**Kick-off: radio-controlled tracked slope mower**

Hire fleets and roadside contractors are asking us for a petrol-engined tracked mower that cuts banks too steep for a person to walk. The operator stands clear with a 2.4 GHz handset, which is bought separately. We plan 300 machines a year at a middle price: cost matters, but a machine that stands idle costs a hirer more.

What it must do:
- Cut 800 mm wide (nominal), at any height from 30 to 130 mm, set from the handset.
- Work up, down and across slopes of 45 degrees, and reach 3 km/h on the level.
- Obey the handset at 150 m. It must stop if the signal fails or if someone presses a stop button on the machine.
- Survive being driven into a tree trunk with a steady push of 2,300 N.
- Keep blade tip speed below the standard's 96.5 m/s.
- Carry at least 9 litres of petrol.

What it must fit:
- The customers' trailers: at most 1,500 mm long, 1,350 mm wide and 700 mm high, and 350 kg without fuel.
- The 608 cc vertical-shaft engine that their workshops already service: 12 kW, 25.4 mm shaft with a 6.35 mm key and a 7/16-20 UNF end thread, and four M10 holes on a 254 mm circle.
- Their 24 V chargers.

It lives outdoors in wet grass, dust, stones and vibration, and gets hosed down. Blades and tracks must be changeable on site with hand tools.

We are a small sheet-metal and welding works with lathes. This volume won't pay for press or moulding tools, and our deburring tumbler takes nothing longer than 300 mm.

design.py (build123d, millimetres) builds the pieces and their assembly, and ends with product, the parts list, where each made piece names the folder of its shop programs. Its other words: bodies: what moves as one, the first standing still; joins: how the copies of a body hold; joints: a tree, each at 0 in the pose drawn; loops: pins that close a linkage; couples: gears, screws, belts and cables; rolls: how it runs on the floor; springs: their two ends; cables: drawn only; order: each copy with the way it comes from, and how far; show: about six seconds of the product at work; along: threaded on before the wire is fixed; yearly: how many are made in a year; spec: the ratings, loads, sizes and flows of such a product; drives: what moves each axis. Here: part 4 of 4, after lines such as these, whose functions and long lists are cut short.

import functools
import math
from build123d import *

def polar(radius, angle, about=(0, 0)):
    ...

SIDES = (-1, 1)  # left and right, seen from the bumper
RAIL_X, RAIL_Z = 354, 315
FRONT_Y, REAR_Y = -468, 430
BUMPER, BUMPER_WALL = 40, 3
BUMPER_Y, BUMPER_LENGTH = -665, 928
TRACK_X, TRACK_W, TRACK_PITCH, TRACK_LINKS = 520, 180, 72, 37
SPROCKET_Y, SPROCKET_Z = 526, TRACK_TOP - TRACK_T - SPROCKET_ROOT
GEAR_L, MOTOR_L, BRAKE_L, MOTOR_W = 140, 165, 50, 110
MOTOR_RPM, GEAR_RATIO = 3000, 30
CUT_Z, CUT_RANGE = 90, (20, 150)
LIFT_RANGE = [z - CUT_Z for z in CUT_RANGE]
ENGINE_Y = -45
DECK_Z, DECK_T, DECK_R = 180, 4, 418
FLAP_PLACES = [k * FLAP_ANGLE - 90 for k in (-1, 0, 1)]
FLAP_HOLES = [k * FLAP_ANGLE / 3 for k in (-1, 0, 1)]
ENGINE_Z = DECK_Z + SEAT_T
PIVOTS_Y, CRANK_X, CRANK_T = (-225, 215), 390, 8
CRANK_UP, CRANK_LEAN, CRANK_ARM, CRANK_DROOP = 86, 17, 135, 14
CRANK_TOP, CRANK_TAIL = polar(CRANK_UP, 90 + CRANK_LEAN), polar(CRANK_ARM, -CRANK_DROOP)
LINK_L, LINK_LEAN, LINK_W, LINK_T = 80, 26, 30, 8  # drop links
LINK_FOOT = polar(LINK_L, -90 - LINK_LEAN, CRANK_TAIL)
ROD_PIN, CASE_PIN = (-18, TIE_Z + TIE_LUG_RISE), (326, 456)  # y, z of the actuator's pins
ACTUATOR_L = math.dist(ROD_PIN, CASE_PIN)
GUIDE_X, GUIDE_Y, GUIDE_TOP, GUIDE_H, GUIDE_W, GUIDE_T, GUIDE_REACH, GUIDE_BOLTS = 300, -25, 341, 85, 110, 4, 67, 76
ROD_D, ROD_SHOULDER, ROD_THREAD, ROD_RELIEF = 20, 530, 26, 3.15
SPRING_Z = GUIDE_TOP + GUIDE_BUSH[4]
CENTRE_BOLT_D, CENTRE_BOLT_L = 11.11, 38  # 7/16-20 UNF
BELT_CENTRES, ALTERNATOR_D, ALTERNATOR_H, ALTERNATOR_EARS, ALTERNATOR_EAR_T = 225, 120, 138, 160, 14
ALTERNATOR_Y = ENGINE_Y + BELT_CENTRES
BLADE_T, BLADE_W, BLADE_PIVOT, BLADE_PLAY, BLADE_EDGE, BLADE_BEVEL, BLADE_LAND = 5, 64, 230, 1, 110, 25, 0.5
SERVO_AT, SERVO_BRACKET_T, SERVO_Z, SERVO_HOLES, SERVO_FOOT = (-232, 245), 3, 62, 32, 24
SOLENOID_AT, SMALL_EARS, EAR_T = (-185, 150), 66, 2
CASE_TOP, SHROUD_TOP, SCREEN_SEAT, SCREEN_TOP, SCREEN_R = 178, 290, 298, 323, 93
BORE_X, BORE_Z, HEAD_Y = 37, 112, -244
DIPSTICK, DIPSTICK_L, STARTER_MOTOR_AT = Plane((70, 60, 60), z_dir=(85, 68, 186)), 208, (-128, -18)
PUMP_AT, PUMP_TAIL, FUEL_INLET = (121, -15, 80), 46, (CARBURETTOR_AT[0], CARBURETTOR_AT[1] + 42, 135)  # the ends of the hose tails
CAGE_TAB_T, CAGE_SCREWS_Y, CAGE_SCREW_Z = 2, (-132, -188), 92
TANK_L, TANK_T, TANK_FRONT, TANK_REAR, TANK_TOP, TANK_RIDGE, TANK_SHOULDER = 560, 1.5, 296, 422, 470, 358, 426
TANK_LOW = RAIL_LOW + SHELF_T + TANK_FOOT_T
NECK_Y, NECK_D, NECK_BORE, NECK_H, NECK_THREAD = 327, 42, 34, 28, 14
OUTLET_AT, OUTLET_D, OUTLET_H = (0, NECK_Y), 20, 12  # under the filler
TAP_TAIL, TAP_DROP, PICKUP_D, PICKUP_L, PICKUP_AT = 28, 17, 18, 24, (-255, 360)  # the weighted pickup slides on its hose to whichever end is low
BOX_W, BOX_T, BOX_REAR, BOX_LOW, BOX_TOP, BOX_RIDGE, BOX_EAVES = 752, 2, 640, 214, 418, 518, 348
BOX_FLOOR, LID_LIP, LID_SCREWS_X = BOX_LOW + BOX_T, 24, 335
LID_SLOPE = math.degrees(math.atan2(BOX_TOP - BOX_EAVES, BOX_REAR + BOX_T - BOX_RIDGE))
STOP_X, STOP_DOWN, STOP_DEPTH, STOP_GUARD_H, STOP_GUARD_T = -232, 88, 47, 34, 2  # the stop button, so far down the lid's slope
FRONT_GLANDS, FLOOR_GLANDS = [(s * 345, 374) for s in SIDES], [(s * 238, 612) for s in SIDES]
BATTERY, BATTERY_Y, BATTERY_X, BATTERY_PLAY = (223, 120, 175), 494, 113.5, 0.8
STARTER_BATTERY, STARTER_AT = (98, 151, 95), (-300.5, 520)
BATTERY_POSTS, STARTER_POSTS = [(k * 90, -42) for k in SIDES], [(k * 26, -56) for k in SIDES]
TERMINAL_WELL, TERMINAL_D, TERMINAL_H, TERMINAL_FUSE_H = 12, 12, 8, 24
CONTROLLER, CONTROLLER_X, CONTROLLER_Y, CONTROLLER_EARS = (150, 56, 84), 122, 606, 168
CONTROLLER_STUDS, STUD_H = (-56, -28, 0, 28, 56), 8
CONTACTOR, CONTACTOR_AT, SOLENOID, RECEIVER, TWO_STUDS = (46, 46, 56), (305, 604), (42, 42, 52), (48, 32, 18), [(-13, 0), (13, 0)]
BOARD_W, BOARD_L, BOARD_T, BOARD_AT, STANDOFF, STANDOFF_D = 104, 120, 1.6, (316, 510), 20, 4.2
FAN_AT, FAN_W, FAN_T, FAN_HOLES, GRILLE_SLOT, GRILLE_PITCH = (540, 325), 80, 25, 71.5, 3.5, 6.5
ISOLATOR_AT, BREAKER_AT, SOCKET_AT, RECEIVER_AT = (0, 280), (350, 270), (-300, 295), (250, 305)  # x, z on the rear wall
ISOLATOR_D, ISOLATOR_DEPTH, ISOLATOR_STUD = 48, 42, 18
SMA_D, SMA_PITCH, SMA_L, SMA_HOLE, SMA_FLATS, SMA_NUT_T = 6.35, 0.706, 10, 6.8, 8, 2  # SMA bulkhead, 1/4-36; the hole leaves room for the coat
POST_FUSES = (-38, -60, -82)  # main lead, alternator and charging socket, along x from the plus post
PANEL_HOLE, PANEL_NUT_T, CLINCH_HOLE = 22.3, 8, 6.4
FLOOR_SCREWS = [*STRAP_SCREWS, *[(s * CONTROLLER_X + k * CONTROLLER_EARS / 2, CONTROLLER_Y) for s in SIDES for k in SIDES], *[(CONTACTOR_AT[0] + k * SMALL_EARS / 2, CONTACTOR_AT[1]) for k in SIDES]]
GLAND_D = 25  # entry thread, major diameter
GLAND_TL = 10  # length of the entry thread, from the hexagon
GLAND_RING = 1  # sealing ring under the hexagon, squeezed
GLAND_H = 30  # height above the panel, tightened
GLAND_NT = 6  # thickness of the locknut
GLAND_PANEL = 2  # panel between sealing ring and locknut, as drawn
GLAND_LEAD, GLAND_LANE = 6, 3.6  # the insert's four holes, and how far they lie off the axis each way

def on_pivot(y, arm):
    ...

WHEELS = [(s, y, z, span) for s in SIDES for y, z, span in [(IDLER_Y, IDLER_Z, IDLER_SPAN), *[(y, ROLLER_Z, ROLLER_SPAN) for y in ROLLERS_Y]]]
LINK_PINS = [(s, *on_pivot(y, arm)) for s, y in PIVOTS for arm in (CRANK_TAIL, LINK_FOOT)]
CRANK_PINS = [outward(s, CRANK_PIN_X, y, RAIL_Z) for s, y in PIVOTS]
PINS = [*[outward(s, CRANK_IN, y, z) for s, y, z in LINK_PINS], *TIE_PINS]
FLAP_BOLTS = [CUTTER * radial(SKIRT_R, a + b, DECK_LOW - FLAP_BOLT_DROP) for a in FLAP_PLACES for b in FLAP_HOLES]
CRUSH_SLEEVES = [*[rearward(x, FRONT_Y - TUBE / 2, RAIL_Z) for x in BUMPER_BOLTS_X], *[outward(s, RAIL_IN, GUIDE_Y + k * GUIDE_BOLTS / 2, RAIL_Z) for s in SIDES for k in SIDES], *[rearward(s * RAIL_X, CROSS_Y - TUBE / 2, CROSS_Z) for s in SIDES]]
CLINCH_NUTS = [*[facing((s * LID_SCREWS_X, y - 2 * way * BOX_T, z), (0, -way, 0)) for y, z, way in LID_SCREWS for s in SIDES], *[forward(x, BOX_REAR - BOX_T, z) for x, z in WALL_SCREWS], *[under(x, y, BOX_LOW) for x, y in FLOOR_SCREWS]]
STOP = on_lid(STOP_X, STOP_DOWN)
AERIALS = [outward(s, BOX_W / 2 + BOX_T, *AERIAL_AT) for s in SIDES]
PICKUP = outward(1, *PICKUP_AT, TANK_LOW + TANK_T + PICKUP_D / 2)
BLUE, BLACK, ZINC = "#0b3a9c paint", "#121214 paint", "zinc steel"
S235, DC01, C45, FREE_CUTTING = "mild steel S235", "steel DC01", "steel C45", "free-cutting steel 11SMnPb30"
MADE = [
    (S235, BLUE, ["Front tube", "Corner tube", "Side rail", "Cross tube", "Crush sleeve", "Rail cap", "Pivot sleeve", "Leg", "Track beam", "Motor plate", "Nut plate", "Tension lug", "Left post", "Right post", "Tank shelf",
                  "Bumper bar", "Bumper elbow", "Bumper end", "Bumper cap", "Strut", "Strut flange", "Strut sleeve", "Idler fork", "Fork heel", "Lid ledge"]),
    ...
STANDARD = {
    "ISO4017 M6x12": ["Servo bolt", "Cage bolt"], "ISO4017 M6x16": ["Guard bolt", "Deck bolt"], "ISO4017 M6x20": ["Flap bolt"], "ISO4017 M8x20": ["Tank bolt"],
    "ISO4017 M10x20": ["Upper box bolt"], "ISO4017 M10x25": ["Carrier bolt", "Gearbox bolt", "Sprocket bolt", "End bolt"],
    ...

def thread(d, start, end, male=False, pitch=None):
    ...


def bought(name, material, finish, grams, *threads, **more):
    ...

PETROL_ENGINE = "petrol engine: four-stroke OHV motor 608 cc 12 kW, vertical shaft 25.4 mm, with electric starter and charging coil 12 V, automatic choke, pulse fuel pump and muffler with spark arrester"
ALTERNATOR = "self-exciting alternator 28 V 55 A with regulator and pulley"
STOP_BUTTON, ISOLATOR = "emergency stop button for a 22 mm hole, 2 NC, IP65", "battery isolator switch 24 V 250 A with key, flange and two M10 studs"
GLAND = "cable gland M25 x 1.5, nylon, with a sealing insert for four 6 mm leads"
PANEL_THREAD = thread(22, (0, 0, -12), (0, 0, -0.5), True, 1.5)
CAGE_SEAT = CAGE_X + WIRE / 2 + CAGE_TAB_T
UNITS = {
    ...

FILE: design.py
    "Fan screen": bought(PETROL_ENGINE, "pa6", "#3c3e44 plastic", 120),
    "Valve cover": bought(PETROL_ENGINE, "aluminium", "aluminium", 350),
    "Air cleaner": bought(PETROL_ENGINE, "pa6", "#454443 plastic", 700),
    "Cleaner knob": bought(PETROL_ENGINE, "pa6", "#55565a plastic", 20),
    "Carburettor": bought(PETROL_ENGINE, "aluminium", "aluminium", 550),
    "Muffler": bought(PETROL_ENGINE, "steel", "#2e3036 paint", 2300, *[thread(6, (CAGE_SEAT, y, CAGE_SCREW_Z), (CAGE_SEAT + 13, y, CAGE_SCREW_Z)) for y in CAGE_SCREWS_Y]),
    "Fuel pump": bought(PETROL_ENGINE, "pa6", "black plastic", 70),
    "Spark plug": bought(PETROL_ENGINE, "steel", "black plastic", 80),
    "Starter motor": bought(PETROL_ENGINE, "steel", ZINC, 2200),
    "Governor plate": bought(PETROL_ENGINE, "steel", "#59666b steel", 400),
    "Dipstick tube": bought(PETROL_ENGINE, "pa6", "black plastic", 60),
    "Dipstick cap": bought(PETROL_ENGINE, "pa6", "#e6b822 plastic", 30),
    "Crankshaft key": bought("parallel key 6.35 x 6.35 x 54, steel C45", C45, "bright steel", 17),
    "Centre bolt": bought("hexagon bolt 7/16-20 UNF x 1.5 inch, grade 8", "steel", ZINC, 42, thread(CENTRE_BOLT_D, (0, 0, 0), (0, 0, -CENTRE_BOLT_L), True, 1.27)),
    "Alternator": bought(ALTERNATOR, "aluminium", "aluminium", 3950),
    "Alternator bolt": bought("cup head square neck bolt M10 x 35, short neck, ISO 8678, grade 8.8", "steel", ZINC, 31, thread(10, (0, 0, -9), (0, 0, -35), True)),
    "Alternator rotor": bought(ALTERNATOR, "steel", "blackened steel", 850),
    "V-belt": bought("cogged V-belt AX, 13 x 8, inside length 710", "rubber", "black rubber", 78, flexible=True),
    "Throttle servo": bought("throttle servo 24 V 0.3 A with Bowden cable, IP67", "aluminium", "black paint", 320, *[thread(6, (k * SERVO_HOLES / 2, 0, 0), (k * SERVO_HOLES / 2, -12, 0)) for k in SIDES]),
    "Starter solenoid": bought("starter solenoid 150 A, coil 24 V 1 A, with a 15 A fuse for the charging lead", "steel", "black paint", 270),
    "Fuel cap": bought("fuel cap M42 x 2 with NBR seal and roll-over vent valve, which lets air in and no petrol out", "pa6", "#1f9fb5 plastic", 45, thread(NECK_D, (0, 0, -13), (0, 0, 0), pitch=2)),
    "Fuel tap": bought("fuel tap M10 with NBR seal and two 6 mm hose tails", "brass", "brass", 70, thread(10, (0, 0, 0), (0, 0, 10), True)),
    "Fuel pickup": bought("weighted fuel pickup with strainer, on 320 of soft 6 mm FKM hose", "brass", "brass", 42),
    "Gland body": bought(GLAND, "pa6", "black plastic", 9.9, thread(GLAND_D, (0, 0, GLAND_RING), (0, 0, GLAND_RING - GLAND_TL), True, 1.5)),
    "Gland seal": bought(GLAND, "rubber", "black rubber", 3.2),
    "Gland dome nut": bought(GLAND, "pa6", "black plastic", 6.2),
    "Gland locknut": bought(GLAND, "pa6", "black plastic", 2.8, thread(GLAND_D, (0, 0, -GLAND_PANEL), (0, 0, -GLAND_PANEL - GLAND_NT), pitch=1.5)),
    "Gland plug": bought("blanking plug 6 x 20 for a gland's insert", "pa6", "black plastic", 0.6),
    "Lid seal": bought("self-adhesive EPDM foam tape 6 x 5", "foam", "black rubber", 1),
    "Battery pad": bought("self-adhesive EPDM foam pad 80 x 25 x 5", "foam", "black rubber", 1.5),
    "Starter fuse": bought("battery terminal clamp with fuse 150 A", "brass", "red plastic", 45),
    "Breaker": bought("thermal circuit breaker 15 A 32 V for a 22 mm hole, with sealing cap", "pa6", "black plastic", 25, PANEL_THREAD),
    "Battery": bought("sealed lead-acid battery 12 V 45 Ah", "ABS", "dark grey plastic", 12500),
    "Starter battery": bought("sealed lead-acid starter battery 12 V 12 Ah", "ABS", "black plastic", 4000),
    "Motor controller": bought("brushless motor controller 24 V, 80 A, 120 A peak, with Hall inputs and brake output", "aluminium", "aluminium", 950),
    "Contactor": bought("sealed contactor 24 V coil, 250 A", "steel", "black plastic", 400),
    "Fuse holder": bought("battery terminal clamp with fuses 200 A, 70 A and 15 A, and cover", "brass", "red plastic", 150),
    "Fan": bought("axial fan 80 mm, 24 V 2.4 W", "pbt, glass-filled", "black plastic", 74),
    "Grille hood": bought("rain hood for an 80 mm fan, UV-resistant plastic, open below, with four holes 71.5 apart", "ABS", "black plastic", 41),
    "Receiver": bought("radio receiver 2.4 GHz 5 V, 8 channels with failsafe and two aerial sockets, IP67", "ABS", "black plastic", 40),
    "Aerial": bought("right-angled stub aerial 2.4 GHz on an SMA bulkhead, with coaxial lead, IP67", "ABS", "black plastic", 12, thread(SMA_D, (0, 0, -SMA_L), (0, 0, -0.5), True, SMA_PITCH)),
    "Aerial nut": bought("SMA bulkhead nut 1/4-36", "brass", "brass", 0.4, thread(SMA_D, (0, 0, -BOX_T), (0, 0, -BOX_T - SMA_NUT_T), pitch=SMA_PITCH)),
    "Stop button": bought(STOP_BUTTON, "pa6", "yellow plastic", 42, PANEL_THREAD),
    "Stop head": bought(STOP_BUTTON, "pa6", "red plastic", 14),
    "Stop guard": bought("guard for a 22 mm emergency stop button", "pa6", "#e9b40f plastic", 14),
    "Isolator": bought(ISOLATOR, "pa6", "black plastic", 190),
    "Isolator key": bought(ISOLATOR, "pa6", "red plastic", 10),
    "Charging socket": bought("charging socket 24 V 10 A with cap", "pa6", "black plastic", 25, PANEL_THREAD),
    "Panel nut": bought("panel nut M22 x 1.5", "pa6", "black plastic", 4, thread(22, (0, 0, -BOX_T), (0, 0, -BOX_T - PANEL_NUT_T), pitch=1.5)),
}
ENGINE_PARTS = [f"{name}-1" for name, unit in UNITS.items() if unit["bought"] == PETROL_ENGINE]


def copies(names, count=1, group=0):
    """The group-th set of count copies, of each piece in a comma-separated list."""
    return [f"{name}-{group * count + k + 1}" for name in names.split(", ") for k in range(count)]


def joined(how, *chains):
    return [[a, b, how] for chain in chains for a, b in zip(chain, chain[1:])]


def welds(copy, others):
    return [[copy, other, "weld"] for other in others]


def put(names, way, travel, **more):
    return {"put": names, "from": list(way), "travel": travel, **more}


def one_by_one(names, way, travel):
    return [put([name], way, travel) for name in names]


def opened(split_pins):
    return {"put": split_pins, "in_place": "opened"}


def group(name, *steps):
    return {"group": name, "steps": list(steps)}


def hinge(name, on, at, axis=(1, 0, 0), **more):
    return {"name": name, "type": "hinge", "on": on, "moves": name, "at": list(at), "axis": list(axis), **more}


def crank_turn(lift):
    """Degrees by which the bell cranks stand off the drawn pose when the deck is lifted so far."""
    foot = (LINK_FOOT[0], LINK_FOOT[1] + lift)
    reach = math.hypot(*foot)
    return math.degrees(math.atan2(foot[1], foot[0]) + math.acos((CRANK_ARM**2 + reach**2 - LINK_L**2) / (2 * CRANK_ARM * reach))) + CRANK_DROOP


def stroke(lift):
    top = polar(CRANK_UP, 90 + CRANK_LEAN + crank_turn(lift))
    return math.dist(CASE_PIN, [p + a - b for p, a, b in zip(ROD_PIN, top, CRANK_TOP)]) - ACTUATOR_L


ABOVE, BELOW, FRONT, BEHIND, RIGHT, LEFT = (0, 0, 1), (0, 0, -1), (0, -1, 0), (0, 1, 0), (1, 0, 0), (-1, 0, 0)
HANDS = list(zip((0, 1), SIDES, ("left", "right")))
STROKE = [round(stroke(z), 1) for z in LIFT_RANGE]
bodies, joins, joints, loops, couples, drives, order = {"frame": ["Front tube-1"]}, [], [], [], [], [], []

# Frame: MIG welded in a jig, then coated
crush_sleeves = copies("Crush sleeve", len(CRUSH_SLEEVES))
joins += welds("Front tube-1", crush_sleeves[:4]) + welds("Cross tube-1", crush_sleeves[8:])
order += [{"put": ["Front tube-1"]}, put(copies("Corner tube", 2), ABOVE, 60), put(copies("Side rail", 2), ABOVE, 60), put(["Cross tube-1"], BELOW, 60), put(copies("Rail cap", 2), BEHIND, 20), put(copies("Tank shelf", 2), ABOVE, 60),
          put(crush_sleeves[:4] + crush_sleeves[8:], FRONT, 60)]
for i, s, hand in HANDS:
    (rail_copy, corner_copy, beam_copy), legs, out = copies("Side rail, Corner tube, Track beam", 1, i), copies("Leg", 2, i), (s, 0, 0)
    joins += joined("weld", ["Front tube-1", corner_copy, rail_copy, "Cross tube-1", f"Tank shelf-{i + 1}"], [f"{hand.title()} post-1", legs[1], "Cross tube-1"], [legs[1], f"Motor plate-{i + 1}"])
    joins += welds(rail_copy, [*legs, f"Rail cap-{i + 1}", *copies("Crush sleeve", 2, 2 + i), *copies("Pivot sleeve", 2, i)])
    joins += welds(beam_copy, [*legs, *copies("Motor plate, Nut plate, Tension lug", 1, i)])
    order += [put(copies("Pivot sleeve", 2, i) + copies("Crush sleeve", 2, 2 + i), out, 70), put(legs, out, 130), put([f"{hand.title()} post-1"], out, 30),
              group(f"{hand} beam", {"put": [beam_copy]}, put([f"Nut plate-{i + 1}"], BELOW, 100), put([f"Tension lug-{i + 1}"], ABOVE, 20), put([f"Motor plate-{i + 1}"], (-s, 0, 0), 20)), put([f"@{hand} beam"], out, 40)]

# Running gear
for i, s, hand in HANDS:
    out, sprocket_body = (s, 0, 0), f"{hand} sprocket"
    joins += welds(f"Idler fork-{i + 1}", [f"Fork heel-{i + 1}"])
    order += [group(f"{hand} fork", {"put": [f"Idler fork-{i + 1}"]}, put([f"Fork heel-{i + 1}"], ABOVE, 60)), put([f"@{hand} fork"], ABOVE, 60),
              put(copies("Fork spacer", 2, i), ABOVE, 60), put(copies("Fork bolt", 2, i), ABOVE, 70),
              group(f"{hand} push screw", {"put": [f"Push screw-{i + 1}"]}, put([f"Push nut-{i + 1}"], FRONT, 120)), put([f"@{hand} push screw"], BEHIND, 100)]
    for k in range(5):
        n, name = 5 * i + k, f"{hand} roller {k}" if k else f"{hand} idler"
        wheel, axle, bolt, nut = copies("Roller, Roller axle, Axle bolt, Axle nut", 1, 4 * i + k - 1) if k else copies("Idler, Idler axle, Idler bolt, Idler nut", 1, i)
        inner, outer, spacers = (copies(piece, 2, n) for piece in ("Bearing inner ring", "Bearing outer ring", "Wheel spacer"))
        bodies[name] = [wheel, *outer]
        joins += joined("press", [outer[0], wheel, outer[1]])
        joints.append(hinge(name, "frame", (s * TRACK_X, *WHEELS[n][1:3])))
        couples.append({"follows": name, "drive": sprocket_body, "between": [wheel, f"Sprocket-{i + 1}"], "belt": f"Track-{i + 1}"})
        order += [group(name, {"put": [wheel]}, put([inner[0], outer[0]], LEFT, 25), put([axle], RIGHT, 140), put([inner[1], outer[1]], RIGHT, 35), put([spacers[0]], LEFT, 20), put([spacers[1]], RIGHT, 20)),
                  put([f"@{name}"], BELOW if k else FRONT, 100), put([bolt], (-s, 0, 0), 170), put([nut], out, 25)]
    bodies[sprocket_body] = [*copies("Gearbox output, Drive key, Sprocket hub, Sprocket, End washer, End bolt", 1, i), *copies("Sprocket bolt", 4, i)]
    joints.append(hinge(sprocket_body, "frame", (s * TRACK_X, SPROCKET_Y, SPROCKET_Z)))
    drives.append({"joint": sprocket_body, "by": copies("Gearbox, Gearbox output", 1, i), "rated": 132, "peak": 200, "speed": 6 * MOTOR_RPM / GEAR_RATIO, "brake": True})
    order += [put(copies("Gearbox, Gearbox output, Track motor, Track brake", 1, i), (-s, 0, 0), 100), put(copies("Gearbox bolt", 4, i), out, 30), put([f"Drive key-{i + 1}"], ABOVE, 20),
              put([f"Sprocket hub-{i + 1}"], out, 70), {"put": [f"Sprocket-{i + 1}"], "path": [[s * 15, 0, 0], [0, 200, 0]]}, put(copies("Sprocket bolt", 4, i), out, 30), put([f"End washer-{i + 1}"], out, 20), put([f"End bolt-{i + 1}"], out, 30)]

# Deck, built aside with its engine and cutter. The cage's wires are spot welded where they cross.
CAGE = [*copies("Cage hoop", 4), *copies("Cage rib", 3), *copies("Cage band", 4), "Cage tab-1"]
bodies["deck"] = [*copies("Deck plate, Deck skirt, Rear skirt, Engine seat, Belt guard, Servo bracket, Throttle servo, Starter solenoid, Alternator, V-belt"), *[part for part in ENGINE_PARTS if part != "Crankshaft-1"], *CAGE,
                  *copies("Deck rib, Guide rod, Rod foot, Deck spring, Spring washer, Spring nut, Servo bolt, Cage bolt, Alternator bolt, Alternator nut", 2),
                  *copies("Foot bolt, Foot nut, Guard bolt, Guard nut, Deck bolt, Deck nut, Engine bolt", 4), *copies("Flap", len(FLAP_PLACES)), *copies("Flap bolt, Flap washer, Flap nut", len(FLAP_BOLTS))]
bodies["cutter"] = [*copies("Crankshaft, Crankshaft key, Engine pulley, Cutter hub, Blade carrier, Centre bolt"), *copies("End washer", 5)[2:], *copies("Carrier bolt", 4), *copies("Blade bush, Blade screw, Blade nut", 2)]
bodies["alternator"] = ["Alternator rotor-1"]
joins += welds("Deck plate-1", [*copies("Deck skirt, Rear skirt, Engine seat"), *copies("Deck rib", 2)]) + welds("Cage tab-1", copies("Cage hoop", 3))
joins += [weld for wire in copies("Cage hoop", 4) for weld in welds(wire, [*copies("Cage rib", 3), *copies("Cage band", 4)])]
joins += [weld for wire in copies("Cage rib", 3) for weld in welds(wire, copies("Cage band", 4))]
joints += [{"name": "lift", "type": "slide", "on": "frame", "moves": "deck", "at": [GUIDE_X, GUIDE_Y, RAIL_Z], "axis": [0, 0, 1], "range": LIFT_RANGE},
           hinge("cutter", "deck", (0, ENGINE_Y, ENGINE_Z), ABOVE), hinge("alternator", "deck", (0, ALTERNATOR_Y, DECK_Z), ABOVE)]
couples.append({"follows": "alternator", "drive": "cutter", "between": ["Alternator rotor-1", "Engine pulley-1"], "belt": "V-belt-1"})
# The speed is the engine's highest, and the cutter bears it; for mowing the throttle's stop is sealed at 2200 rpm, 92 m/s at the tips.
drives.append({"joint": "cutter", "by": ["Engine block-1", "Crankshaft-1"], "rated": 32, "peak": 36, "speed": 6 * 3600})
deck_steps = [{"put": ["Deck plate-1"]}, *one_by_one(copies("Deck skirt, Rear skirt"), BELOW, 20), put(["Engine seat-1", *copies("Deck rib", 2)], ABOVE, 20)]
for i, s, hand in HANDS:
    bodies[f"{hand} blade"] = [f"Blade-{i + 1}"]
    joints.append(hinge(f"{hand} blade", "cutter", (s * BLADE_PIVOT, ENGINE_Y, CUT_Z), ABOVE, slack=True))
    joins += welds(f"Guide rod-{i + 1}", [f"Rod foot-{i + 1}"])
    deck_steps += [group(f"{hand} rod", {"put": [f"Rod foot-{i + 1}"]}, put([f"Guide rod-{i + 1}"], ABOVE, 20)), put([f"@{hand} rod"], ABOVE, 20),
                   put(copies("Link pin", 4, i)[1::2], (-s, 0, 0), 35)]
deck_steps += [put(copies("Foot bolt", 4), ABOVE, 40), put(copies("Foot nut", 4), BELOW, 25),
               put(["Servo bracket-1", "Starter solenoid-1"], ABOVE, 20), put(copies("Deck bolt", 4), ABOVE, 20), put(copies("Deck nut", 4), BELOW, 15), put(["Throttle servo-1"], FRONT, 20), put(copies("Servo bolt", 2), BEHIND, 15),
               put(ENGINE_PARTS, ABOVE, 100), put(copies("Engine bolt", 4), BELOW, 35),
               group("cage", {"put": ["Cage tab-1"]}, put(copies("Cage hoop", 3), LEFT, 20), put(copies("Cage band", 4), LEFT, 20), put(["Cage hoop-4"], RIGHT, 120), put(copies("Cage rib", 3), ABOVE, 140)),
               put(["@cage"], LEFT, 60), put(copies("Cage bolt", 2), LEFT, 15),
               put(["Alternator-1", "Alternator rotor-1"], ABOVE, 50), put(copies("Alternator bolt", 2), BELOW, 40), put(copies("Alternator nut", 2), ABOVE, 25),
               put(["Crankshaft key-1"], RIGHT, 15), put(["Engine pulley-1"], BELOW, 70),
               {"put": ["V-belt-1"], "in_place": "wound"},  # the endless belt is laid round both pulleys, and the alternator slid back to tension it
               put(["Belt guard-1"], BELOW, 80), put(copies("Guard bolt", 4), BELOW, 20), {"put": copies("Guard nut", 4)[::2], "path": [[0, 0, 15], [0, -120, 0]]}, put(copies("Guard nut", 4)[1::2], ABOVE, 15),
               put(["Cutter hub-1"], BELOW, 50),
               group("cutter", {"put": ["Blade carrier-1"]}, put(copies("Blade", 2), BELOW, 30), put(copies("Blade bush", 2), BELOW, 25), put(copies("Blade screw", 2), BELOW, 50),
                     put(["End washer-4", "End washer-5"], ABOVE, 25), put(copies("Blade nut", 2), ABOVE, 25)),
               put(["@cutter"], BELOW, 40), put(copies("Carrier bolt", 4), BELOW, 25), put(["End washer-3"], BELOW, 20), put(["Centre bolt-1"], BELOW, 45)]
for k, a in enumerate(FLAP_PLACES):
    deck_steps.append(put([f"Flap-{k + 1}"], (*polar(1, a), 0), 20))
    for j, b in enumerate(FLAP_HOLES):
        bolt, washer, nut = copies("Flap bolt, Flap washer, Flap nut", 1, 3 * k + j)
        deck_steps += [put([bolt], (*polar(-1, a + b), 0), 25), *one_by_one([washer, nut], (*polar(1, a + b), 0), 15)]

# Tank
joins += [["Fuel pickup-1", "Tank floor-1", "rests"]]
joins += joined("weld", ["Filler neck-1", "Tank shell-1", "Tank floor-1", "Outlet boss-1"]) + welds("Tank shell-1", copies("Tank end", 2)) + welds("Tank floor-1", copies("Tank end, Tank foot", 2))
order += [group("tank", {"put": ["Tank floor-1"]}, put(["Tank shell-1"], ABOVE, 180), put(["Tank end-1"], LEFT, 20), put(["Tank end-2"], RIGHT, 20), put(["Filler neck-1"], ABOVE, 20),
                put(["Outlet boss-1", *copies("Tank foot", 2)], BELOW, 20), put(["Fuel tap-1"], BELOW, 35),
                {"put": ["Fuel pickup-1"], "path": [[0, 0, 30], [OUTLET_AT[0] - PICKUP_AT[0], OUTLET_AT[1] - PICKUP_AT[1], 0], [0, 0, 190]]}),
          put(["@tank"], ABOVE, 260), put(copies("Tank bolt", 4), ABOVE, 25), put(copies("Tank nut", 4), BELOW, 15), put(["Fuel cap-1"], ABOVE, 20)]

# Guides and lift linkage
joins += [weld for i in range(2) for weld in welds(f"Guide bracket-{i + 1}", [f"Guide tube-{i + 1}"])]
for i, s, hand in HANDS:
    bushes = copies("Guide bush", 2, i)
    joins += joined("press", [bushes[0], f"Guide tube-{i + 1}", bushes[1]])
    order += [group(f"{hand} guide", {"put": [f"Guide bracket-{i + 1}"]}, put([f"Guide tube-{i + 1}"], (-s, 0, 0), 70), put([bushes[0]], BELOW, 25), put([bushes[1]], ABOVE, 25)),
              put([f"@{hand} guide"], (-s, 0, 0), 20), put(copies("Guide bolt", 2, i), (-s, 0, 0), 180), put(copies("Guide nut", 2, i), (s, 0, 0), 25)]
    for n in (2 * i, 2 * i + 1):
        bushes = copies("Pivot bush", 2, n)
        joins += joined("press", [bushes[0], f"Pivot sleeve-{n + 1}", bushes[1]])
        order += [put([bushes[0]], (-s, 0, 0), 15), put([bushes[1]], (s, 0, 0), 15)]
order += [group("deck", *deck_steps), put(["@deck"], BELOW, 520), put(copies("Deck spring", 2), ABOVE, 220), put(copies("Spring washer", 2), ABOVE, 30), put(copies("Spring nut", 2), ABOVE, 30)]
for i, s, hand in HANDS:
    out, inside, x = (s, 0, 0), (-s, 0, 0), s * CRANK_X
    tie, case_body, rod_body = f"{hand} tie bar", f"{hand} actuator swing", f"{hand} actuator"
    for k, end in enumerate(("front", "rear")):
        n, crank_body, link_body, y = 2 * i + k, f"{hand} {end} crank", f"{hand} {end} link", PIVOTS_Y[k]
        washers = copies("Link washer", 4, n)
        bodies[crank_body] = [*copies("Bell crank, Crank pin, Pivot washer, Pivot split pin, Tie washer", 1, n), *copies("Link pin, Link split pin", 1, len(LINK_PINS) + n)]
        bodies[link_body] = [f"Drop link-{n + 1}", *copies("Link pin, Link split pin", 2, n), *washers]
        joins += welds(f"Bell crank-{n + 1}", [f"Crank pin-{n + 1}"])
        joints += [hinge(crank_body, "frame", (x, y, RAIL_Z)), hinge(link_body, crank_body, (x, *on_pivot(y, CRANK_TAIL)))]
        loops.append({"between": [link_body, "deck"], "at": [x, *on_pivot(y, LINK_FOOT)], "axis": [1, 0, 0]})
        order += [group(crank_body, {"put": [f"Bell crank-{n + 1}"]}, put([f"Crank pin-{n + 1}"], inside, 20), put([f"Link pin-{2 * n + 1}"], inside, 35)), put([f"@{crank_body}"], out, 90),
                  put([f"Pivot washer-{n + 1}"], inside, 20), opened([f"Pivot split pin-{n + 1}"]),
                  put(washers[::2], out, 25), put([f"Drop link-{n + 1}"], out, 22), put(washers[1::2], out, 15), opened(copies("Link split pin", 2, n))]
    cheeks = copies("Tie cheek", 4, i)
    bodies[tie] = [*copies("Tie bar, Lug bolt, Lug nut", 1, i), *cheeks, *copies("Tie lug", 2, i)]
    bodies[case_body] = copies("Actuator case, Actuator motor, Actuator barrel, Actuator wiper, Case bolt, Case nut", 1, i)
    bodies[rod_body] = copies("Actuator rod, Actuator cap", 1, i)
    joins += welds(f"Tie bar-{i + 1}", [*cheeks, *copies("Tie lug", 2, i)])
    joints += [hinge(tie, f"{hand} front crank", (x, *on_pivot(PIVOTS_Y[0], CRANK_TOP))), hinge(case_body, "frame", (x, *CASE_PIN)),
               {"name": rod_body, "type": "slide", "on": case_body, "moves": rod_body, "at": [x, *ROD_PIN], "axis": [0, *[(a - b) / ACTUATOR_L for a, b in zip(ROD_PIN, CASE_PIN)]], "range": STROKE}]
    loops += [{"between": [tie, f"{hand} rear crank"], "at": [x, *on_pivot(PIVOTS_Y[1], CRANK_TOP)], "axis": [1, 0, 0]}, {"between": [rod_body, tie], "at": [x, *ROD_PIN], "axis": [1, 0, 0]}]
    # The end switches are set to STROKE, 79 of the 100 mm. The lock nuts at both eyes are run up to touch, not tightened.
    drives.append({"joint": rod_body, "by": copies("Actuator barrel, Actuator rod", 1, i), "rated": 3000, "peak": 3000, "speed": 8})
    order += [group(tie, {"put": [f"Tie bar-{i + 1}"]}, put(cheeks[:2], FRONT, 30), put(cheeks[2:], BEHIND, 30), put(copies("Tie lug", 2, i), ABOVE, 30)), put([f"@{tie}"], ABOVE, 50),
              put(copies("Link pin", 2, 4 + i), out, 35), put(copies("Tie washer", 2, i), inside, 15), opened(copies("Link split pin", 2, 4 + i)),
              put(copies("Actuator case, Actuator motor, Actuator barrel, Actuator wiper, Actuator rod, Actuator cap", 1, i), ABOVE, 80),
              put(copies("Case bolt, Lug bolt", 1, i), out, 60), put(copies("Case nut, Lug nut", 1, i), inside, 25),
              {"put": [f"Track-{i + 1}"], "in_place": "wound"}]  # the endless track is levered on from the side with the idler slid back, then tensioned
for split_pin, pin, count in (("Pivot split pin", "Crank pin", len(CRANK_PINS)), ("Link split pin", "Link pin", len(PINS))):
    joins += joined("linked", *zip(copies(split_pin, count), copies(pin, count)))  # each hangs captive in its cross hole

# Box and bumper
clinch_nuts = copies("Clinch nut", len(CLINCH_NUTS))
LID_NORMAL = (0, *polar(1, 90 - LID_SLOPE))
joins += welds("Box tray-1", copies("Box side", 2) + copies("Battery stop", 5)) + [[copy, "Box tray-1", "press"] for copy in copies("Standoff", 4) + clinch_nuts]
joins += [join for n in (1, 2) for join in ([f"Lid ledge-{n}", f"Box side-{n}", "weld"], [f"Lid seal-{n}", f"Lid ledge-{n}", "glue"], [f"Battery pad-{n}", "Battery strap-1", "glue"])]
joins += [["Battery pad-3", "Starter strap-1", "glue"], ["Starter fuse-1", "Starter battery-1", "clamp"], ["Fuse holder-1", "Battery-1", "clamp"], ["Gland plug-1", "Gland seal-2", "press"]]
order += [group("box", {"put": ["Box tray-1"]}, put(copies("Battery stop", 5), ABOVE, 220), put(["Box side-1"], LEFT, 20), put(["Box side-2"], RIGHT, 20),
                {"put": clinch_nuts[:2], "path": [[0, 10, 0], [0, 0, 60]]}, {"put": clinch_nuts[2:8], "path": [[0, -10, 0], [0, 0, 150]]}, put(clinch_nuts[8:], BELOW, 10),
                put(copies("Standoff", 4), BELOW, 25), put(copies("Lid ledge", 2), ABOVE, 20), put(copies("Lid seal", 2), ABOVE, 20),
                put(copies("Gland body, Gland seal, Gland dome nut", 2), FRONT, 20), put(copies("Gland locknut", 2), BEHIND, 20), put(["Gland plug-1"], FRONT, 25),
                put(copies("Gland body, Gland seal, Gland dome nut", 2, 1), BELOW, 20), put(copies("Gland locknut", 2, 1), ABOVE, 20)),
          put(["@box"], BEHIND, 60), *[{"put": [f"Box doubler-{i + 1}"], "path": [[0, 20, 0], [-s * 20, 0, 0], [0, 0, 180]]} for i, s, _ in HANDS],
          put(copies("Upper box bolt, Lower box bolt", 2), BEHIND, 85), put(copies("Box nut", 2), FRONT, 20),
          put(["Relay board-1"], ABOVE, 220), put(copies("Board screw", 4), ABOVE, 10), put(copies("Starter battery, Contactor") + copies("Motor controller", 2), ABOVE, 220),
          group("starter strap", {"put": ["Starter strap-1"]}, put(["Battery pad-3"], BELOW, 110)), {"put": ["@starter strap"], "path": [[0, 0, 110], [20, 0, 0], [0, 0, 110]]}, put(["Starter fuse-1"], ABOVE, 120),
          put(copies("Battery", 2), ABOVE, 220), group("battery strap", {"put": ["Battery strap-1"]}, put(copies("Battery pad", 2), BELOW, 190)), put(["@battery strap"], ABOVE, 220), put(["Fuse holder-1"], ABOVE, 50),
          put(copies("Strap screw", 2), ABOVE, 220), put(copies("Floor screw", len(FLOOR_SCREWS) - 2), ABOVE, 10),
          {"put": ["Fan-1"], "path": [[-20, 0, 0], [0, 0, 150]]}, put(["Grille hood-2"], RIGHT, 60), put(copies("Fan screw", 4), RIGHT, 15),
          put(["Grille hood-1"], LEFT, 60), put(copies("Hood screw", 4), LEFT, 20), {"put": copies("Hood nut", 4), "path": [[10, 0, 0], [0, 0, 160]]}, put(["Receiver-1"], BEHIND, 20), put(copies("Receiver screw", 2), BEHIND, 10),
          put(copies("Isolator, Isolator key"), BEHIND, ISOLATOR_DEPTH + ISOLATOR_STUD + 8), put(copies("Isolator screw", 2), BEHIND, 10),
          *[step for k, name in enumerate(("Breaker-1", "Charging socket-1")) for step in (put([name], BEHIND, 30), {"put": [f"Panel nut-{k + 1}"], "path": [[0, -22, 0], [0, 0, 160]]})],
          *[step for i, s, _ in HANDS for step in (put([f"Aerial-{i + 1}"], (s, 0, 0), 20), {"put": [f"Aerial nut-{i + 1}"], "path": [[-s * 12, 0, 0], [0, 0, 140]]})],
          group("lid", {"put": ["Box lid-1"]}, put(["Stop guard-1"], LID_NORMAL, 20), put(copies("Stop button, Stop head"), LID_NORMAL, 95), put(["Panel nut-3"], [-v for v in LID_NORMAL], STOP_DEPTH)),
          put(["@lid"], ABOVE, 100), put(copies("Lid screw", 2), FRONT, 10), put(copies("Lid screw", 2, 1), BEHIND, 10)]
for i in range(2):
    joins += joined("weld", ["Bumper bar-1", *copies("Bumper elbow", 2, i), *copies("Bumper end, Bumper cap", 1, i)], ["Bumper bar-1", *copies("Strut, Strut flange", 1, i)], copies("Strut, Strut sleeve", 1, i))
order += [group("bumper", {"put": ["Bumper bar-1"]}, *one_by_one([*copies("Bumper elbow", 4), *copies("Bumper end, Bumper cap, Strut, Strut flange, Strut sleeve", 2)], ABOVE, 50)),
          put(["@bumper"], FRONT, 30), put(copies("Bumper bolt", 4), FRONT, 80), put(copies("Bumper nut", 4), BEHIND, 25),
          put(["Ballast bar-1"], ABOVE, 60), put(["Ballast bar-2"], BELOW, 60), put(copies("Ballast bolt", 2), ABOVE, 120), put(copies("Ballast nut", 2), BELOW, 25)]


def cable(d, colour, *stops):
    """A stop is a point on the frame, a point and its direction, or the same after the name of another body."""
    stops = [stop if isinstance(stop[0], str) else ("frame", *stop) if isinstance(stop[0], tuple) else ("frame", stop) for stop in stops]
    through = []
    for k, (body, point, *way) in enumerate(stops):
        way = Vector(way[0]) if way else sum(((Vector(b[1]) - Vector(a[1])).normalized() for a, b in zip(stops[max(k - 1, 0):], stops[max(k, 1):k + 2])), Vector())
        through.append([body, list(point), [round(v, 3) for v in way.normalized()]])
    return {"d": d, "finish": f"{colour} rubber", "through": through}


def studs(at, height, places=TWO_STUDS):
    return [(at[0] + x, at[1] + y, height) for x, y in places]


def front_gland(s, i, j):
    """Through one of the insert's four holes: i toward +x, j upward."""
    x, z = FRONT_GLANDS[s > 0]
    return [((x + i * GLAND_LANE, y, z + j * GLAND_LANE), FRONT) for y in (REAR_Y + GLAND_TL - GLAND_RING, REAR_Y - GLAND_H)]


def terminal(y):
    """At the relay board's left edge."""
    return (BOARD_AT[0] - BOARD_W / 2 + 1, BOARD_AT[1] + y, BOX_LOW + STANDOFF + 6), LEFT


def plug(k):
    """In the row along its right edge."""
    return (BOARD_AT[0] + 43, BOARD_AT[1] + 40 - 13 * k, BOX_LOW + STANDOFF + BOARD_T), ABOVE


def aerial_tail(i):
    return tuple((AERIALS[i] * Pos(0, 0, -SMA_L)).position)


def on_engine(x, y, z):
    return x, ENGINE_Y + y, ENGINE_Z + z


(PLUS, LINK_A), (LINK_B, MINUS) = (studs((s * BATTERY_X, BATTERY_Y), BOX_FLOOR + BATTERY[2] - TERMINAL_WELL + TERMINAL_H, BATTERY_POSTS) for s in SIDES)
MAIN_FUSE, ALTERNATOR_FUSE, SOCKET_FUSE = studs(PLUS, PLUS[2] - TERMINAL_H - 2, [(x, 0) for x in POST_FUSES])
STARTER_PLUS, STARTER_MINUS = (studs(STARTER_AT, BOX_FLOOR + STARTER_BATTERY[2] - TERMINAL_WELL + h, [post])[0] for post, h in zip(STARTER_POSTS, (TERMINAL_FUSE_H, TERMINAL_H)))
(BREAKER_IN, BREAKER_OUT), (SOCKET_PLUS, SOCKET_MINUS) = ([(x + k * 4, BOX_REAR - 22, z) for k in SIDES] for x, z in (BREAKER_AT, SOCKET_AT))
KEY_IN, KEY_OUT = ((ISOLATOR_AT[0] + x, BOX_REAR - ISOLATOR_DEPTH - ISOLATOR_STUD / 2, ISOLATOR_AT[1] + 5) for x, _ in TWO_STUDS)
MAIN_OUT, MAIN_IN = studs(CONTACTOR_AT, BOX_FLOOR + CONTACTOR[2] + STUD_H)
SOLENOID_IN, SOLENOID_OUT = studs(SOLENOID_AT, DECK_Z + SOLENOID[2] + STUD_H)
ALTERNATOR_MINUS, ALTERNATOR_PLUS = studs((0, ALTERNATOR_Y), DECK_Z + ALTERNATOR_H + 10, [(-25, 0), (25, 0)])
LEFT_STUDS, RIGHT_STUDS = (studs((s * CONTROLLER_X, CONTROLLER_Y), BOX_FLOOR + CONTROLLER[2] + STUD_H, [(s * x, 0) for x in CONTROLLER_STUDS]) for s in SIDES)  # minus, plus, U, V, W
MAIN_LEAD, HOSE = 8.5, 10
CABLES = [
    cable(MAIN_LEAD, "black", (LINK_A, (0.1, 0, 1)), ((0, LINK_A[1], 408), RIGHT), (LINK_B, (0.1, 0, -1))),
    cable(MAIN_LEAD, "red", (MAIN_FUSE, (0, 0.3, -1)), (-239, 480, 338), ((-239, 538, 296), (0, 1, -0.6)), ((-204, 567, 282), RIGHT), ((-130, 565, 290), (1, 0, 0.3)), ((-46, 574, 320), (1, 0.2, 0)), (KEY_IN, (0.2, 0.1, -1))),
    cable(MAIN_LEAD, "red", (KEY_OUT, (0.2, -0.1, 1)), (26, 576, 328), ((70, 565, 352), RIGHT), ((220, 566, 352), RIGHT), (295, 585, 332), (MAIN_IN, BELOW)),
    cable(MAIN_LEAD, "red", (MAIN_OUT, ABOVE), (266, 592, 330), ((190, 586, 350), LEFT), (112, 596, 342), (RIGHT_STUDS[1], BELOW)),
    cable(MAIN_LEAD, "red", (RIGHT_STUDS[1], (-0.5, 0.5, 1)), (55, 622, 336), ((0, 624, 338), LEFT), (-55, 622, 336), (LEFT_STUDS[1], (-0.5, -0.5, -1))),
    cable(MAIN_LEAD, "black", (MINUS, (0.5, 0.2, 1)), ((232, 458, 406), (1, 0.2, -0.2)), (264, 476, 384), (268, 524, 352), (250, 566, 332), ((200, 574, 328), LEFT), (100, 582, 338), (RIGHT_STUDS[0], (-0.4, 0.4, -1))),
    cable(MAIN_LEAD, "black", (RIGHT_STUDS[0], (-1, 0, 0.6)), ((0, CONTROLLER_Y, 324), LEFT), (LEFT_STUDS[0], (-1, 0, -0.6))),
    cable(6, "red", (ALTERNATOR_FUSE, (0, 0.6, -1)), ((-263, 474, 364), BEHIND), ((-252, 491, 386), (0.6, 0.1, 1)), ((-212, 492, 408), RIGHT), ((212, 492, 408), RIGHT), (300, 484, 400), (336, 464, 384), *front_gland(1, -1, 1),
          (330, 355, 366), (314, 290, 328), ((300, 254, 292), (-0.4, -0.2, -1)), (280, 278, 266), (240, 342, 268), ((190, 366, 276), LEFT), ((0, 366, 276), LEFT), ((-42, 325, 282), FRONT), (-40, 270, 302), ("deck", (-14, 248, 356)), ("deck", (14, 208, 380)), ("deck", ALTERNATOR_PLUS, BELOW)),
    cable(6, "black", (MINUS, (0.5, -0.3, 1)), ((240, 444, 407), RIGHT), (292, 456, 392), ((324, 468, 372), (1, 0, -0.2)), *front_gland(1, -1, -1),
          (321, 355, 354), (306, 296, 324), ((294, 264, 294), (-0.4, -0.2, -1)), (272, 286, 277), (234, 342, 280), ((190, 366, 284), LEFT), ((0, 366, 284), LEFT), ((-52, 325, 286), FRONT), (-56, 270, 304), ("deck", (-52, 246, 358)), ("deck", (-36, 206, 380)), ("deck", ALTERNATOR_MINUS, BELOW)),

    cable(6, "black", (STARTER_PLUS, (-0.3, 0.3, 1)), *front_gland(-1, -1, -1), (-330, 350, 358), (-316, 285, 318), (-313, 232, 274), ("deck", (-306, 168, 286)), ("deck", (-262, 136, 306)), ("deck", (-212, 144, 284)), ("deck", SOLENOID_IN, BELOW)),
    cable(6, "black", ("deck", SOLENOID_OUT, ABOVE), ("deck", (-168, 110, 278)), ("deck", (-165, 20, 272)), ("deck", on_engine(STARTER_MOTOR_AT[0] - 10, STARTER_MOTOR_AT[1] + 29, 94), FRONT)),
    cable(6, "black", (STARTER_MINUS, (-0.3, 0.3, 1)), (-315, 472, 360), *front_gland(-1, 1, -1), (-318, 350, 352), (-298, 290, 318), (-288, 232, 284), ("deck", (-262, 172, 316)), ("deck", (-200, 140, 326)), ("deck", (-120, 116, 296)), ("deck", on_engine(-50, 107, 74), FRONT)),
    cable(6, "black", terminal(-3), (245, 492, 258), (246, 464, 330), ((242, 468, 380), (-0.2, 0, 1)), ((212, 472, 405), LEFT), ((-200, 474, 409), LEFT), (-318, 472, 392), *front_gland(-1, 1, 1),
          (-322, 350, 368), (-306, 283, 330), (-298, 226, 288), ("deck", (-296, 150, 244)), ("deck", (-284, 108, 222)), ("deck", (-252, 116, 208)), ("deck", (SOLENOID_AT[0] - SOLENOID[0] / 2, SOLENOID_AT[1], 208), RIGHT)),
    cable(3, "black", ("deck", (SOLENOID_AT[0] + SOLENOID[0] / 2, SOLENOID_AT[1], 208), RIGHT), ("deck", (-115, 120, 230)), ("deck", (-56, 96, 300)), ("deck", on_engine(-30, 107, 144), FRONT)),
    cable(3, "red", ("deck", on_engine(-15, 107, 60), BEHIND), ("deck", (-50, 92, 236)), ("deck", (-130, 90, 222)), ("deck", (-178, 94, 220)), ("deck", (SOLENOID_AT[0], SOLENOID_AT[1] - SOLENOID[1] / 2 - 14, 218), BEHIND)),
    cable(4, "black", ("deck", (SOLENOID_AT[0] - 10, SOLENOID_AT[1] + SOLENOID[1] / 2, 200), BEHIND), ("deck", (SERVO_AT[0], SERVO_AT[1] - 42, 222), BEHIND)),
    cable(6, "black", terminal(21), (243, 520, 262), (244, 516, 340), ((240, 514, 380), (-0.2, 0, 1)), ((212, 513, 400), LEFT), ((-200, 513, 402), LEFT), (-325, 490, 394), *front_gland(-1, -1, 1), (-352, 300, 368), ("left actuator swing", (-362, 266, 380)), ("left actuator swing", (-366, 262, 411), ABOVE)),
    cable(6, "grey", terminal(21), (244, 528, 260), (290, 505, 320), (338, 474, 362), *front_gland(1, 1, -1), (352, 300, 368), ("right actuator swing", (366, 264, 385)), ("right actuator swing", (374, 264, 428), ABOVE)),
    cable(3, "red", (MAIN_IN, RIGHT), (340, 598, 276), (BREAKER_IN, BEHIND)),
    cable(3, "red", terminal(46), (252, 566, 255), ((300, 573, 268), RIGHT), (348, 586, 268), (BREAKER_OUT, BEHIND)),
    cable(3, "black", terminal(41), (248, 554, 280), (226, 576, 314), (110, 590, 324), (RIGHT_STUDS[0], (-0.5, 0.5, -1))),
    cable(4, "black", terminal(-30), (240, 500, 250), (236, 548, 300), (226, 561, 356), ((190, 560, 378), LEFT), ((-110, 560, 378), LEFT), (-150, 574, 366), (-176, 566, 336), (-214, 560, 316), (tuple((STOP * Pos(0, 0, STOP_GUARD_T - STOP_DEPTH)).position), LID_NORMAL)),
    cable(4, "black", terminal(-44), (250, 480, 262), (280, 545, 270), ((CONTACTOR_AT[0], CONTACTOR_AT[1] - CONTACTOR[1] / 2, 254), BEHIND)),
    cable(3, "black", plug(0), ((BOX_W / 2 - 12, FAN_AT[0], FAN_AT[1] - FAN_W / 2), ABOVE)),
    cable(3, "grey", plug(2), (320, 534, 276), (240, 564, 272), ((100, 568, 260), LEFT), ((0, 564, 252), LEFT), (-80, 564, 262), ((-CONTROLLER_X, CONTROLLER_Y - CONTROLLER[1] / 2, 276), (-0.5, 1, 0))),
    cable(3, "grey", plug(3), (320, 522, 284), (240, 562, 282), (170, 566, 294), ((CONTROLLER_X + 20, CONTROLLER_Y - CONTROLLER[1] / 2, 294), (-0.5, 1, 0))),
    cable(4, "grey", plug(4), (325, 506, 292), (262, 580, 305), ((RECEIVER_AT[0], BOX_REAR - 12, RECEIVER_AT[1]), BEHIND), ((RECEIVER_AT[0], BOX_REAR, RECEIVER_AT[1]), BEHIND)),
    cable(2, "black", ((RECEIVER_AT[0] - 3.5, BOX_REAR, RECEIVER_AT[1]), FRONT), ((RECEIVER_AT[0] - 3.5, BOX_REAR - 4, RECEIVER_AT[1]), FRONT), ((228, 630, 314), LEFT), ((0, 633, 318), LEFT), ((-320, 630, 320), LEFT), ((-362, 590, 322), FRONT), (-358, 510, 312), (aerial_tail(0), LEFT)),
    cable(2, "black", ((RECEIVER_AT[0] + 3.5, BOX_REAR, RECEIVER_AT[1]), FRONT), ((RECEIVER_AT[0] + 3.5, BOX_REAR - 12, RECEIVER_AT[1]), FRONT), (278, 574, 308), (326, 520, 306), (342, 486, 302), (aerial_tail(1), RIGHT)),
    cable(3, "red", (SOCKET_FUSE, (0, 0.4, -1)), (-286, 490, 350), (-298, 570, 326), (-304, 600, 312), (SOCKET_PLUS, (0, 1, -0.4))),
    cable(3, "black", (SOCKET_MINUS, (0.4, -1, 0.3)), (-262, 598, 312), (-190, 584, 318), (-100, 586, 322), (LEFT_STUDS[0], (0.6, 0.5, -1))),
    cable(5, "grey", ("deck", (SERVO_AT[0] - 14, SERVO_AT[1] - 22, DECK_Z + SERVO_Z + 37), (-1, -0.4, -0.3)), ("deck", (-274, 196, 250)), ("deck", (-245, 180, 246)), ("deck", (-159, 150, 342)), ("deck", (-31, 130, 445)), ("deck", (37, 120, 465)), ("deck", (101, 100, 459)), ("deck", (130, 58, 430)), ("deck", on_engine(160, 81, 190), (0.2, -1, -1))),
    cable(7, "black", ("deck", on_engine(BORE_X - 95, -220, 142), BEHIND), ("deck", (-62, -215, 340)), ("deck", (-62, -185, ENGINE_Z + CASE_TOP), (0, 0.6, 1))),
    # Fuel hoses, from pickup to tap, tap to pump and pump to carburettor; each goes over its tails and is held there by spring clips
    cable(8, "yellow", (tuple((PICKUP * Pos(0, 0, PICKUP_L / 2)).position), RIGHT), (-150, 362, 316), (-60, 344, 362), (-14, 331, 356), ((*OUTLET_AT, TANK_LOW - OUTLET_H + TAP_TAIL), BELOW)),
    cable(HOSE, "black", ((OUTLET_AT[0] + TAP_TAIL, OUTLET_AT[1], TANK_LOW - OUTLET_H - TAP_DROP), RIGHT), (110, 318, 266), (176, 262, 264), ("deck", (196, 170, 226)), ("deck", (150, 84, 240)), ("deck", on_engine(PUMP_AT[0], PUMP_AT[1] + PUMP_TAIL, PUMP_AT[2]), FRONT)),
    cable(HOSE, "black", ("deck", on_engine(PUMP_AT[0], PUMP_AT[1] - PUMP_TAIL, PUMP_AT[2]), FRONT), ("deck", on_engine(*FUEL_INLET), FRONT)),
]
for s, (x, y), controller_studs in zip(SIDES, FLOOR_GLANDS, (LEFT_STUDS, RIGHT_STUDS)):
    for k, (colour, i, j) in enumerate((("yellow", 1, 1), ("green", 1, -1), ("blue", -1, -1), ("black", -1, 1))):
        lane = (x + s * i * GLAND_LANE, y + j * GLAND_LANE)
        to_motor = ((*lane, BOX_LOW - GLAND_H), BELOW), ((lane[0], SPROCKET_Y + MOTOR_W / 2 + 12, SPROCKET_Z - 4 - 8 * j), (0, -1, -0.8))
        if colour == "black":
            CABLES.append(cable(6, colour, ((s * (CONTROLLER_X + CONTROLLER[0] / 2), lane[1], 270), (s, 0, 0)), ((*lane, 236), BELOW), *to_motor))
        else:
            phase = controller_studs[2 + k]
            CABLES.append(cable(6, colour, (phase, (s * 0.5, 0, 1)), ((s * 206, lane[1], 342 - 9 * k), (s, 0, 0)), ((*lane, 270), BELOW), *to_motor))

product = {
    "name": "Remote-controlled tracked slope mower, 608 cc, 800 mm cut",
    "yearly": 300,
    "pieces": {
        **{name: {"folder": name.lower().replace(" ", "_"), "material": material, "finish": finish} for material, finish, names in MADE for name in names},
        **{name: {"bought": size} for size, names in STANDARD.items() for name in names},
        **UNITS,
    },
    "bodies": bodies,
    "joins": joins,
    "joints": joints,
    "loops": loops,
    "couples": couples,
    "drives": drives,
    "springs": [{"copy": f"Deck spring-{i + 1}", "from": ["frame", [s * GUIDE_X, GUIDE_Y, SPRING_Z]], "to": ["deck", [s * GUIDE_X, GUIDE_Y, ROD_SHOULDER]]} for i, s, _ in HANDS],
    "rolls": {"along": FRONT, "wheels": [[f"{hand} sprocket", f"Sprocket-{i + 1}"] for i, _, hand in HANDS]},  # the tracks lie on the floor, and each sprocket rolls along inside its track
    # Rails. 24 V battery: two 12 V 45 Ah batteries in series. Three fuses sit on the plus post. The alternator (28 V, 55 A, 10 mm2, 70 A fuse) and the charging socket (15 A fuse) lie ahead of the key:
    # the batteries charge with the key out, and the alternator never loses them. 24 V main, 200 A: fuse 200 A, isolator, the contactor's input stud; 25 mm2 silicone leads. Key off, all behind it is dead and the ignition earthed.
    # 24 V drive, 150 A and 225 A peak: from the contactor to both motor controllers. 24 V control: from the contactor's input stud through the 15 A breaker to the relay board, with its own 10 A fuse and suppressor.
    # 5 V, 0.5 A: the board's converter. 12 V, 150 A: the starter battery, through the fuse on its post and 10 mm2 leads; the engine's charging coil feeds it through the 15 A fuse on the solenoid.
    # Track motors, 74 A each: one controller each, three 10 mm2 phase leads through the floor gland; the black lead beside them carries the Hall sensors and the brake, from the controller's brake output.
    # Actuators, 3 A each: relays K1 and K2 (J2), one two-core lead through each front gland; their own end switches stop them, and bring them level again. Contactor coil: K5 (J6). Fan: K5 (J7).
    # Starter: the solenoid, from K3 (J3). Ignition: earthed by K4 (J4). Throttle servo: J8. These three share the loom through the left front gland, which branches at the solenoid.
    # Stop button: J5, in the feed of all relay coils, so it drops the contactor, sets the brakes and stops the engine. K6 keeps that feed off after the button is released, until the handset resets it.
    # The 24 V plugs (J7, J8) are JST VH and the signal plugs (J9 to J12) JST XH, so no lead fits a socket of the other voltage.
    # Controllers' set points: J9, J10. Receiver: J11, by a three-core lead, with a coaxial lead to each aerial. All leads and the hose to the deck have slack for its whole lift; the alternator's are tied along the cross tube.
    "cables": CABLES,
    "order": order,
    "show": [
        {"move": {"lift": LIFT_RANGE[1]}, "seconds": 1},
        {"move": {"lift": LIFT_RANGE[0] + 20, "cutter": -720}, "seconds": 1.5},
        {"move": {"roll": 900, "cutter": -3600}, "seconds": 2.5, "steady": True},
        {"move": {"lift": 0, "cutter": -4320}, "seconds": 1},
    ],
    "spec": {
        "size": [1220, 1360, None], "grams": 339000, "volts": 24, "watts": 3000,
        "work": [{"drive": f"{hand} actuator", "by": "motor", "out": "lift", "travel": CUT_RANGE[1] - CUT_RANGE[0], "newtons": 500, "rated": 3000} for _, _, hand in HANDS],
        "flows": [{"of": "petrol", "bar": 0, "in": [0, NECK_Y, TANK_TOP + 5], "out": [OUTLET_AT[0] + TAP_TAIL - 2, OUTLET_AT[1], TANK_LOW - OUTLET_H - TAP_DROP], "bore": 4}],
        "loads": [{"on": "Right post-1", "newtons": 3000, "way": BEHIND, "at": [CRANK_X, *CASE_PIN]},  # an actuator at stall
                  {"on": "Bumper bar-1", "newtons": 2300, "way": BEHIND, "at": [0, BUMPER_Y - BUMPER / 2, RAIL_Z]},  # the brief's steady push into a trunk
                  {"joint": "left sprocket", "newton_metres": 200}, {"joint": "right sprocket", "newton_metres": 200}, {"joint": "cutter", "newton_metres": 36}],
    },
}
